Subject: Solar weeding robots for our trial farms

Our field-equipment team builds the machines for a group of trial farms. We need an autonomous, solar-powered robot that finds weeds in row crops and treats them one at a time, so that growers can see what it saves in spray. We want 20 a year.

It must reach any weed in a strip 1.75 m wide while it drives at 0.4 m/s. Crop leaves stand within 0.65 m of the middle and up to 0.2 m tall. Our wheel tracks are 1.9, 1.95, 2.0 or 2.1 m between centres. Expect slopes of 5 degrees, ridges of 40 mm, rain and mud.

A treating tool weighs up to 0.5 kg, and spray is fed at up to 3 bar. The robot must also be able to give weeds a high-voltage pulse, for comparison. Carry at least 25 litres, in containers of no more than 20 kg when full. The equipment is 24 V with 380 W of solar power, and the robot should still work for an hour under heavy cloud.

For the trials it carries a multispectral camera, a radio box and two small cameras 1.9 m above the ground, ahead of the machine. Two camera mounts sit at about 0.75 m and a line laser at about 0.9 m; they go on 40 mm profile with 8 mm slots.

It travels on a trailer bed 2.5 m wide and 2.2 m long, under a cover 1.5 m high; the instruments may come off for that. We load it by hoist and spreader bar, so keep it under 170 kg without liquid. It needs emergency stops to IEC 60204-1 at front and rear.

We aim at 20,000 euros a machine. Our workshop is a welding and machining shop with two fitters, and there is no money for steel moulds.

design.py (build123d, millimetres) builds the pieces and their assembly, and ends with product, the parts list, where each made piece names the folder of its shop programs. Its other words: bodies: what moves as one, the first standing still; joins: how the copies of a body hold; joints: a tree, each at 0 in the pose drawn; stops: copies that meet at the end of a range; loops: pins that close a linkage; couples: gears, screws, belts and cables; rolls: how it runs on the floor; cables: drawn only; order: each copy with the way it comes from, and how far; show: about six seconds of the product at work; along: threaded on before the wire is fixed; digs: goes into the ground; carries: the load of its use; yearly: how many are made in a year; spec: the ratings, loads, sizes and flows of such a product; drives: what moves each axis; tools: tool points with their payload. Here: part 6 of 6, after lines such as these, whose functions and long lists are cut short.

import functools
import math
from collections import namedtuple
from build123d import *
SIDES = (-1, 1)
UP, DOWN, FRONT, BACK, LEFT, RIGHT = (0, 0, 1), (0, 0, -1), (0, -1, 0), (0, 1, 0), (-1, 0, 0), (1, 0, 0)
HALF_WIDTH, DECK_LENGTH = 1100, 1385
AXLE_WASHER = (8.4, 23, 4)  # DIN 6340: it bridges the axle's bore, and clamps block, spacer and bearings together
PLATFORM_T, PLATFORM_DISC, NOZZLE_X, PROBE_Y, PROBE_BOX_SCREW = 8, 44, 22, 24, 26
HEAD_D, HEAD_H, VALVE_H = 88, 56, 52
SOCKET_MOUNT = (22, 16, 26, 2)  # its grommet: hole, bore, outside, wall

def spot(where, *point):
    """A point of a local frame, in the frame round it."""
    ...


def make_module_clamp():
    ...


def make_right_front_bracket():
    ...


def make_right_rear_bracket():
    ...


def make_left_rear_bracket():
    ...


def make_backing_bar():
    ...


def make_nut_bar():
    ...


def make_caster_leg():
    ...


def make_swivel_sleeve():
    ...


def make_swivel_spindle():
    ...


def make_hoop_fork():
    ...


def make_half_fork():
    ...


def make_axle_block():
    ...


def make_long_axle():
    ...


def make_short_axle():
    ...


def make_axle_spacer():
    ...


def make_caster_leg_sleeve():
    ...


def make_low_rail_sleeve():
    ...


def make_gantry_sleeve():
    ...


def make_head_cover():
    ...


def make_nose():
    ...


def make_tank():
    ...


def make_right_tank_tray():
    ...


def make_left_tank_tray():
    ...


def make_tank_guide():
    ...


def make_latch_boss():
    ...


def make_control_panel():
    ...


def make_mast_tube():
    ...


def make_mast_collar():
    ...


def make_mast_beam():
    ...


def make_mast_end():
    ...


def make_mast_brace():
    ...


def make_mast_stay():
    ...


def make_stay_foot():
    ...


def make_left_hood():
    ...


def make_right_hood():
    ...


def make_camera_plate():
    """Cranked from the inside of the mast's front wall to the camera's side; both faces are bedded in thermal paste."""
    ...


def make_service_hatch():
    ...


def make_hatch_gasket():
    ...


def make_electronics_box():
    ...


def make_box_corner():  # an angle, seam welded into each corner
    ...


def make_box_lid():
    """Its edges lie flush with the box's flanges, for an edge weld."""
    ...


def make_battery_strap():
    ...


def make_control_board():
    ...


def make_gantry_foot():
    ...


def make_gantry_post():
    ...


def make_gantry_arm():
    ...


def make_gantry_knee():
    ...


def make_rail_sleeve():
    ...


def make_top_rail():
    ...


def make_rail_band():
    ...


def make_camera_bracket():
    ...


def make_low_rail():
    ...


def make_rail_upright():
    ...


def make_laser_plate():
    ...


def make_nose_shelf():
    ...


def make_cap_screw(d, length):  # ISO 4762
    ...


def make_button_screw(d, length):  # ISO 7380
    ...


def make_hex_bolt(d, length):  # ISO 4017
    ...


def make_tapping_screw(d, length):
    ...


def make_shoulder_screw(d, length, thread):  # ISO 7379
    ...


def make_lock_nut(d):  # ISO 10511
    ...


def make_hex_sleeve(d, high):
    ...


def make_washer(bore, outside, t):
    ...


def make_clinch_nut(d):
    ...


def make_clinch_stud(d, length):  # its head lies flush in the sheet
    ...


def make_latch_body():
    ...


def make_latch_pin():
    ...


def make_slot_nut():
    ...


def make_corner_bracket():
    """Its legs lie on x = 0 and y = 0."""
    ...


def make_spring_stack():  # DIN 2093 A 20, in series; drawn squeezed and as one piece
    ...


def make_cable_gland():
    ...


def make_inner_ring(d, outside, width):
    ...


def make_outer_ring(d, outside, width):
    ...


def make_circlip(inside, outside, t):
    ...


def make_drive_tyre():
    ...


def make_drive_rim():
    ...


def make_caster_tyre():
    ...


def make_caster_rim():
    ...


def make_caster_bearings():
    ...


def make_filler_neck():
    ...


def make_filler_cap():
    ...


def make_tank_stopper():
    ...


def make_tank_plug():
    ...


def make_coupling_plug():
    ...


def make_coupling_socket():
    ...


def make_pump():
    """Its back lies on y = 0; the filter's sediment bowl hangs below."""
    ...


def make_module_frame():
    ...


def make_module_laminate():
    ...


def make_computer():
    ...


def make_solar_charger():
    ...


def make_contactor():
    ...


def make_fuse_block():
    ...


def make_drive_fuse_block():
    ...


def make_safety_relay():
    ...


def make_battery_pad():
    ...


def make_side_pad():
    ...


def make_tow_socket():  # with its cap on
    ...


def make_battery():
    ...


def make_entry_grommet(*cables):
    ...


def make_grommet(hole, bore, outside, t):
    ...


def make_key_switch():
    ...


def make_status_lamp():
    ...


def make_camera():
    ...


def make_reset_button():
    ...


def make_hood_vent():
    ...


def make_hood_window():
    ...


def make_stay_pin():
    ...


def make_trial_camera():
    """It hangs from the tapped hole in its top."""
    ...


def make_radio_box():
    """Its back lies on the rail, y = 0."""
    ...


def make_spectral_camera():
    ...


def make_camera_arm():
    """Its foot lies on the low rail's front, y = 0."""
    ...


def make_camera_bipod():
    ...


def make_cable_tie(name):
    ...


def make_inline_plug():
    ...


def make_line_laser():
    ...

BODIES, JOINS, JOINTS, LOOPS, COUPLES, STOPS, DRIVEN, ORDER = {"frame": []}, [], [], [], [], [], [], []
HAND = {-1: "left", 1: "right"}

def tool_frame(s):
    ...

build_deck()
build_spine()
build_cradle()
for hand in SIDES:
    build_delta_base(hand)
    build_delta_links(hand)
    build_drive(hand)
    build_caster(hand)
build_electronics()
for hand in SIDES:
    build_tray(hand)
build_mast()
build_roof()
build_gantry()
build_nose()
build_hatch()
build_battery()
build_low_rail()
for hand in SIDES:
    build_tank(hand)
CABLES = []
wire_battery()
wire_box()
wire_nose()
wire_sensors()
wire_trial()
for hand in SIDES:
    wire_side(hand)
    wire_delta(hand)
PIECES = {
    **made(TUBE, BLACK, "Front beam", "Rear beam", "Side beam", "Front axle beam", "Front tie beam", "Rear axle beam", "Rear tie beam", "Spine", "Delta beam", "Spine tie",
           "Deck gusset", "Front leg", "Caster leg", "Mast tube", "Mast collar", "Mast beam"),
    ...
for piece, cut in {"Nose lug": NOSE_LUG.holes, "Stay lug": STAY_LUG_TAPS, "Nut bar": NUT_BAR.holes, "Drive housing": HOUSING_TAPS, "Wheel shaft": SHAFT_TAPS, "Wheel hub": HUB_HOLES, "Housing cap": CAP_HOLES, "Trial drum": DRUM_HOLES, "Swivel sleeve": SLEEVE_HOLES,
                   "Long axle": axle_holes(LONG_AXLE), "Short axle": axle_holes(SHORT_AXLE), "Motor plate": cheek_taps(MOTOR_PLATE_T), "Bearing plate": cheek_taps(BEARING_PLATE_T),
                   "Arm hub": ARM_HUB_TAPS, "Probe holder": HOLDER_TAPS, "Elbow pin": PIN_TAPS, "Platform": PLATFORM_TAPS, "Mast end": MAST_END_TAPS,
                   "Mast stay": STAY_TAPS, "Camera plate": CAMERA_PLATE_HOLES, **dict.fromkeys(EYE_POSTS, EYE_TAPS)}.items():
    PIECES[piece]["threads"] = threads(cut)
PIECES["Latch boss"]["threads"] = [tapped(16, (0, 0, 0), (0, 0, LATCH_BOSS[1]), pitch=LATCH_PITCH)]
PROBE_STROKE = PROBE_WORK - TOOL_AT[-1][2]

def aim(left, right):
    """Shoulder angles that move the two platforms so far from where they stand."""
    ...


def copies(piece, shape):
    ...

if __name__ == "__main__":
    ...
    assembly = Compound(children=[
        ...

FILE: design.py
        *copies("Bolt M8x90", make_hex_bolt(8, 90)),  # Bolt M8x90
        *copies("Nut bar", make_nut_bar()),  # Nut bar
        *copies("Backing bar", make_backing_bar()),  # Backing bar
        *copies("Bolt M8x75", make_hex_bolt(8, 75)),  # Bolt M8x75
        *copies("Drive tyre", make_drive_tyre()),  # Drive tyre
        *copies("Drive rim", make_drive_rim()),  # Drive rim
        *copies("Bolt M10x16", make_hex_bolt(10, 16)),  # Bolt M10x16
        *copies("Hoop fork", make_hoop_fork()),  # Hoop fork
        *copies("Swivel spindle", make_swivel_spindle()),  # Swivel spindle
        *copies("Axle block", make_axle_block()),  # Axle block
        *copies("Swivel sleeve", make_swivel_sleeve()),  # Swivel sleeve
        *copies("Outer ring 6803", make_outer_ring(17, 26, 5)),  # Outer ring 6803
        *copies("Inner ring 6803", make_inner_ring(17, 26, 5)),  # Inner ring 6803
        *copies("Outer ring 6804", make_outer_ring(20, 32, 7)),  # Outer ring 6804
        *copies("Inner ring 6804", make_inner_ring(20, 32, 7)),  # Inner ring 6804
        *copies("Shaft circlip 17", make_circlip(16.2, 20.8, 1)),  # Shaft circlip 17
        *copies("Caster leg", make_caster_leg()),  # Caster leg
        *copies("Button screw M5x8", make_button_screw(5, 8)),  # Button screw M5x8
        *copies("Caster bearings", make_caster_bearings()),  # Caster bearings
        *copies("Caster rim", make_caster_rim()),  # Caster rim
        *copies("Caster tyre", make_caster_tyre()),  # Caster tyre
        *copies("Axle spacer", make_axle_spacer()),  # Axle spacer
        *copies("Long axle", make_long_axle()),  # Long axle
        *copies("Axle washer", make_washer(*AXLE_WASHER)),  # Axle washer
        *copies("Button screw M8x16", make_button_screw(8, 16)),  # Button screw M8x16
        *copies("Caster leg sleeve", make_caster_leg_sleeve()),  # Caster leg sleeve
        *copies("Left rear bracket", make_left_rear_bracket()),  # Left rear bracket
        *copies("Bolt M8x55", make_hex_bolt(8, 55)),  # Bolt M8x55
        *copies("Bolt M8x65", make_hex_bolt(8, 65)),  # Bolt M8x65
        *copies("Head cover", make_head_cover()),  # Head cover
        *copies("Right front bracket", make_right_front_bracket()),  # Right front bracket
        *copies("Half fork", make_half_fork()),  # Half fork
        *copies("Short axle", make_short_axle()),  # Short axle
        *copies("Right rear bracket", make_right_rear_bracket()),  # Right rear bracket
        *copies("Electronics box", make_electronics_box()),  # Electronics box
        *copies("Box corner", make_box_corner()),  # Box corner
        *copies("Front entry grommet", make_entry_grommet(4, 4, 4, 4, 4, 4)),  # Front entry grommet
        *copies("Left entry grommet", make_entry_grommet(4, 7, 9, 6, 4, 4)),  # Left entry grommet
        *copies("Right entry grommet", make_entry_grommet(4, 7, 9, 0, 4, 4)),  # Right entry grommet
        *copies("Clinch nut M5", make_clinch_nut(5)),  # Clinch nut M5
        *copies("Computer", make_computer()),  # Computer
        *copies("Solar charger", make_solar_charger()),  # Solar charger
        *copies("Safety relay", make_safety_relay()),  # Safety relay
        *copies("Drive fuse block", make_drive_fuse_block()),  # Drive fuse block
        *copies("Fuse block", make_fuse_block()),  # Fuse block
        *copies("Contactor", make_contactor()),  # Contactor
        *copies("Board post", make_hex_sleeve(3, 10)),  # Board post
        *copies("Cap screw M3x6", make_cap_screw(3, 6)),  # Cap screw M3x6
        *copies("Control board", make_control_board()),  # Control board
        *copies("Tow socket", make_tow_socket()),  # Tow socket
        *copies("Panel nut M12", make_hex_sleeve(12, 4)),  # Panel nut M12
        *copies("Cable gland", make_cable_gland()),  # Cable gland
        *copies("Gland nut M16", make_hex_sleeve(16, 4)),  # Gland nut M16
        *copies("Box lid", make_box_lid()),  # Box lid
        *copies("Clinch stud M4x12", make_clinch_stud(4, 12)),  # Clinch stud M4x12
        *copies("Clinch stud M3x6", make_clinch_stud(3, 6)),  # Clinch stud M3x6
        *copies("Lid entry grommet", make_entry_grommet(4, 6, 4, 0, 0, 4)),  # Lid entry grommet
        *copies("Left tank tray", make_left_tank_tray()),  # Left tank tray
        *copies("Latch boss", make_latch_boss()),  # Latch boss
        *copies("Tank guide", make_tank_guide()),  # Tank guide
        *copies("Latch body", make_latch_body()),  # Latch body
        *copies("Latch pin", make_latch_pin()),  # Latch pin
        *copies("Clinch nut M6", make_clinch_nut(6)),  # Clinch nut M6
        *copies("Socket grommet", make_grommet(*SOCKET_MOUNT)),  # Socket grommet
        *copies("Coupling socket", make_coupling_socket()),  # Coupling socket
        *copies("Pump", make_pump()),  # Pump
        *copies("Right tank tray", make_right_tank_tray()),  # Right tank tray
        *copies("Mast beam", make_mast_beam()),  # Mast beam
        *copies("Mast tube", make_mast_tube()),  # Mast tube
        *copies("Mast end", make_mast_end()),  # Mast end
        *copies("Mast brace", make_mast_brace()),  # Mast brace
        *copies("Mast collar", make_mast_collar()),  # Mast collar
        *copies("Friction washer", make_washer(10.2, 28, 1.5)),  # Friction washer
        *copies("Thin nut M6", make_hex_sleeve(6, 3)),  # Thin nut M6
        *copies("Mast grommet", make_grommet(12, 8, 16, 2)),  # Mast grommet
        *copies("Cap screw M6x45", make_cap_screw(6, 45)),  # Cap screw M6x45
        *copies("Lock nut M6", make_lock_nut(6)),  # Lock nut M6
        *copies("Left hood", make_left_hood()),  # Left hood
        *copies("Camera", make_camera()),  # Camera
        *copies("Camera plate", make_camera_plate()),  # Camera plate
        *copies("Cap screw M3x12", make_cap_screw(3, 12)),  # Cap screw M3x12
        *copies("Hood window", make_hood_window()),  # Hood window
        *copies("Right hood", make_right_hood()),  # Right hood
        *copies("Hood vent", make_hood_vent()),  # Hood vent
        *copies("Tapping screw 4.2x9.5", make_tapping_screw(4.2, 9.5)),  # Tapping screw 4.2x9.5
        *copies("Cap screw M4x45", make_cap_screw(4, 45)),  # Cap screw M4x45
        *copies("Pivot shim", make_washer(10.2, 28, 1)),  # Pivot shim
        *copies("Spring stack", make_spring_stack()),  # Spring stack
        *copies("Shoulder screw 10x16", make_shoulder_screw(10, 16, 8)),  # Shoulder screw 10x16
        *copies("Button screw M8x20", make_button_screw(8, 20)),  # Button screw M8x20
        *copies("Stay foot", make_stay_foot()),  # Stay foot
        *copies("Mast stay", make_mast_stay()),  # Mast stay
        *copies("Nylon washer M8", make_washer(8.4, 16, 1.6)),  # Nylon washer M8
        *copies("Shoulder screw 8x10", make_shoulder_screw(8, 10, 6)),  # Shoulder screw 8x10
        *copies("Stay pin", make_stay_pin()),  # Stay pin
        *copies("Module frame", make_module_frame()),  # Module frame
        *copies("Module laminate", make_module_laminate()),  # Module laminate
        *copies("Module clamp", make_module_clamp()),  # Module clamp
        *copies("Bolt M6x70", make_hex_bolt(6, 70)),  # Bolt M6x70
        *copies("Large washer M6", make_washer(6.4, 18, 1.6)),  # Large washer M6
        *copies("Top rail", make_top_rail()),  # Top rail
        *copies("Rail band", make_rail_band()),  # Rail band
        *copies("Gantry post", make_gantry_post()),  # Gantry post
        *copies("Gantry foot", make_gantry_foot()),  # Gantry foot
        *copies("Gantry arm", make_gantry_arm()),  # Gantry arm
        *copies("Gantry knee", make_gantry_knee()),  # Gantry knee
        *copies("Rail sleeve", make_rail_sleeve()),  # Rail sleeve
        *copies("Gantry sleeve", make_gantry_sleeve()),  # Gantry sleeve
        *copies("Bolt M6x35", make_hex_bolt(6, 35)),  # Bolt M6x35
        *copies("Spectral camera", make_spectral_camera()),  # Spectral camera
        *copies("Radio box", make_radio_box()),  # Radio box
        *copies("Camera bracket", make_camera_bracket()),  # Camera bracket
        *copies("Trial camera", make_trial_camera()),  # Trial camera
        *copies("Bolt M6x80", make_hex_bolt(6, 80)),  # Bolt M6x80
        *copies("Rail tie", make_cable_tie("Rail tie")),  # Rail tie
        *copies("Inline plug", make_inline_plug()),  # Inline plug
        *copies("Nose", make_nose()),  # Nose
        *copies("Control panel", make_control_panel()),  # Control panel
        *copies("Key switch", make_key_switch()),  # Key switch
        *copies("Reset button", make_reset_button()),  # Reset button
        *copies("Status lamp", make_status_lamp()),  # Status lamp
        *copies("Nose shelf", make_nose_shelf()),  # Nose shelf
        *copies("Nose spacer M6", make_washer(6.2, 8, 3)),  # Nose spacer M6
        *copies("Nose spacer M5", make_washer(5.2, 8, 3)),  # Nose spacer M5
        *copies("Button screw M6x12", make_button_screw(6, 12)),  # Button screw M6x12
        *copies("Service hatch", make_service_hatch()),  # Service hatch
        *copies("Hatch gasket", make_hatch_gasket()),  # Hatch gasket
        *copies("Hatch spacer", make_washer(5.3, 10, 2)),  # Hatch spacer
        *copies("Battery strap", make_battery_strap()),  # Battery strap
        *copies("Battery pad", make_battery_pad()),  # Battery pad
        *copies("Side pad", make_side_pad()),  # Side pad
        *copies("Battery", make_battery()),  # Battery
        *copies("Low rail", make_low_rail()),  # Low rail
        *copies("Slot nut", make_slot_nut()),  # Slot nut
        *copies("Rail upright", make_rail_upright()),  # Rail upright
        *copies("Laser plate", make_laser_plate()),  # Laser plate
        *copies("Line laser", make_line_laser()),  # Line laser
        *copies("Bolt M6x50", make_hex_bolt(6, 50)),  # Bolt M6x50
        *copies("Corner bracket", make_corner_bracket()),  # Corner bracket
        *copies("Camera arm", make_camera_arm()),  # Camera arm
        *copies("Camera bipod", make_camera_bipod()),  # Camera bipod
        *copies("Cap screw M6x30", make_cap_screw(6, 30)),  # Cap screw M6x30
        *copies("Low rail sleeve", make_low_rail_sleeve()),  # Low rail sleeve
        *copies("Tank", make_tank()),  # Tank
        *copies("Filler neck", make_filler_neck()),  # Filler neck
        *copies("Coupling plug", make_coupling_plug()),  # Coupling plug
        *copies("Filler cap", make_filler_cap()),  # Filler cap
        *copies("Tank plug", make_tank_plug()),  # Tank plug
        *copies("Tank stopper", make_tank_stopper()),  # Tank stopper
    ])

product = {
    "name": "Solar weeding robot with two delta arms",
    "yearly": 20,
    "pieces": PIECES,
    "bodies": BODIES,
    "joins": JOINS,
    "joints": JOINTS,
    "stops": STOPS,
    "loops": LOOPS,
    "couples": COUPLES,
    "drives": DRIVEN,
    "rolls": {"along": FRONT, "wheels": [[f"{HAND[s]} {wheel}", f"{tyre} tyre-{n}"] for wheel, tyre in (("wheel", "Drive"), ("caster", "Caster")) for n, s in enumerate(SIDES, 1)]},
    "tools": [{"on": f"Platform-{n}", "at": spot(tool_frame(s), 0, 0, -16), "payload_kg": 0.5} for n, s in enumerate(SIDES, 1)],
    "carries": [{"on": [f"Tank-{n}"], "newtons": 150} for n in (1, 2)],
    "digs": ["Return tine-1", "Return tine-2"],
    # Rails: two modules in series, 48 V 8 A, through two poles of the isolator to the charger. Battery bus 25.6 V behind its third, 80 A pole, in single
    #   cores of 16 mm2; the poles switch and trip together, which leaves the whole box dead. The bus's fuse block feeds the charger (20 A, 4 mm2),
    #   the computer (3 A; 5 V at its ports) and, through the key switch, the board (10 A, 1 mm2; 5 V and 3.3 V on it).
    #   Drive bus 25.6 V behind two contactors in series, 41 A running and 76 A peak, 16 mm2.
    # Wheel motors (7 A, 14 A peak), with their brakes and encoders: one driver each in the box, on a 15 A fuse and 1.5 mm2, by a
    #   hybrid cable down the leg. With full tanks the casters lift at 0.25 g. A spring brake, with the gear's losses of 27 % on its side, gives 33 N m
    #   a wheel, 0.18 g. The drivers ramp at 0.15 g, brake with 3.5 A at most (33 N m) and drive rearward with 7 A at most (35 N m); the peak is for going forward.
    #   A 24 V pack on the tow socket lifts both brakes, so that the dead robot can be pushed.
    # Shoulder motors (4.5 A, 8 A peak), with their brakes and encoders: one driver each on the delta base, by a short hybrid
    #   lead; the three drivers hang in a chain on one power and CAN cable, on a 20 A fuse and 2.5 mm2.
    # Stop buttons, front and rear: each has one contact in each channel of the safety relay. It drops the board's SAFE rail at once, which cuts the pumps,
    #   the valves and the pulser and starts the drivers' ramp; 0.5 s later it drops both contactors, which cuts all eight drives, and the brakes fall
    #   (IEC 60204-1, stop category 1). It pulls in again only on the reset button, and only if both mirror contacts have closed.
    # Pumps (0.5 A), dosing valves (0.13 A), the pulser, the lamps and the return of the contactors' coils (2.6 A as they pull in): low-side outputs of the control board.
    # The pulser fires only while its test current flows through the soil from one tine to the other, and tells the board so on the SOIL input.
    # Mast camera, antenna and the trial's instruments: ports of the computer, which commands the board and the drivers over CAN.
    "cables": CABLES,
    "order": ORDER,
    "show": [
        {"move": {"roll": 300, **aim((-130, -130, PROBE_STROKE), (-200, -100, -290))}, "seconds": 1.1},
        {"move": {"roll": 550, **aim((60, -40, -100), (40, -60, -110))}, "seconds": 0.8},
        {"move": {"roll": 850, **aim((510, 10, PROBE_STROKE), (505, -65, -300))}, "seconds": 1.1},
        {"move": {"roll": 1100, **aim((30, -40, -100), (60, -80, -110))}, "seconds": 0.8},
        {"move": {"roll": 1400, **aim((-465, 10, PROBE_STROKE), (-425, -65, -300))}, "seconds": 1.1},
        {"move": {"roll": 1700, **aim((0, 0, 0), (0, 0, 0))}, "seconds": 1.1}],
    "spec": {"size": [2 * HALF_WIDTH, None, 2300], "grams": 150000, "volts": 24, "watts": 380,
             "flows": [{"of": "water", "bar": 3, "in": spot(tool_frame(s), 0, 0, PLATFORM_T / 2 + HEAD_H + 6), "out": spot(tool_frame(s), NOZZLE_X, 0, -PLATFORM_T / 2 - 8), "bore": 1.5} for s in SIDES]},
}
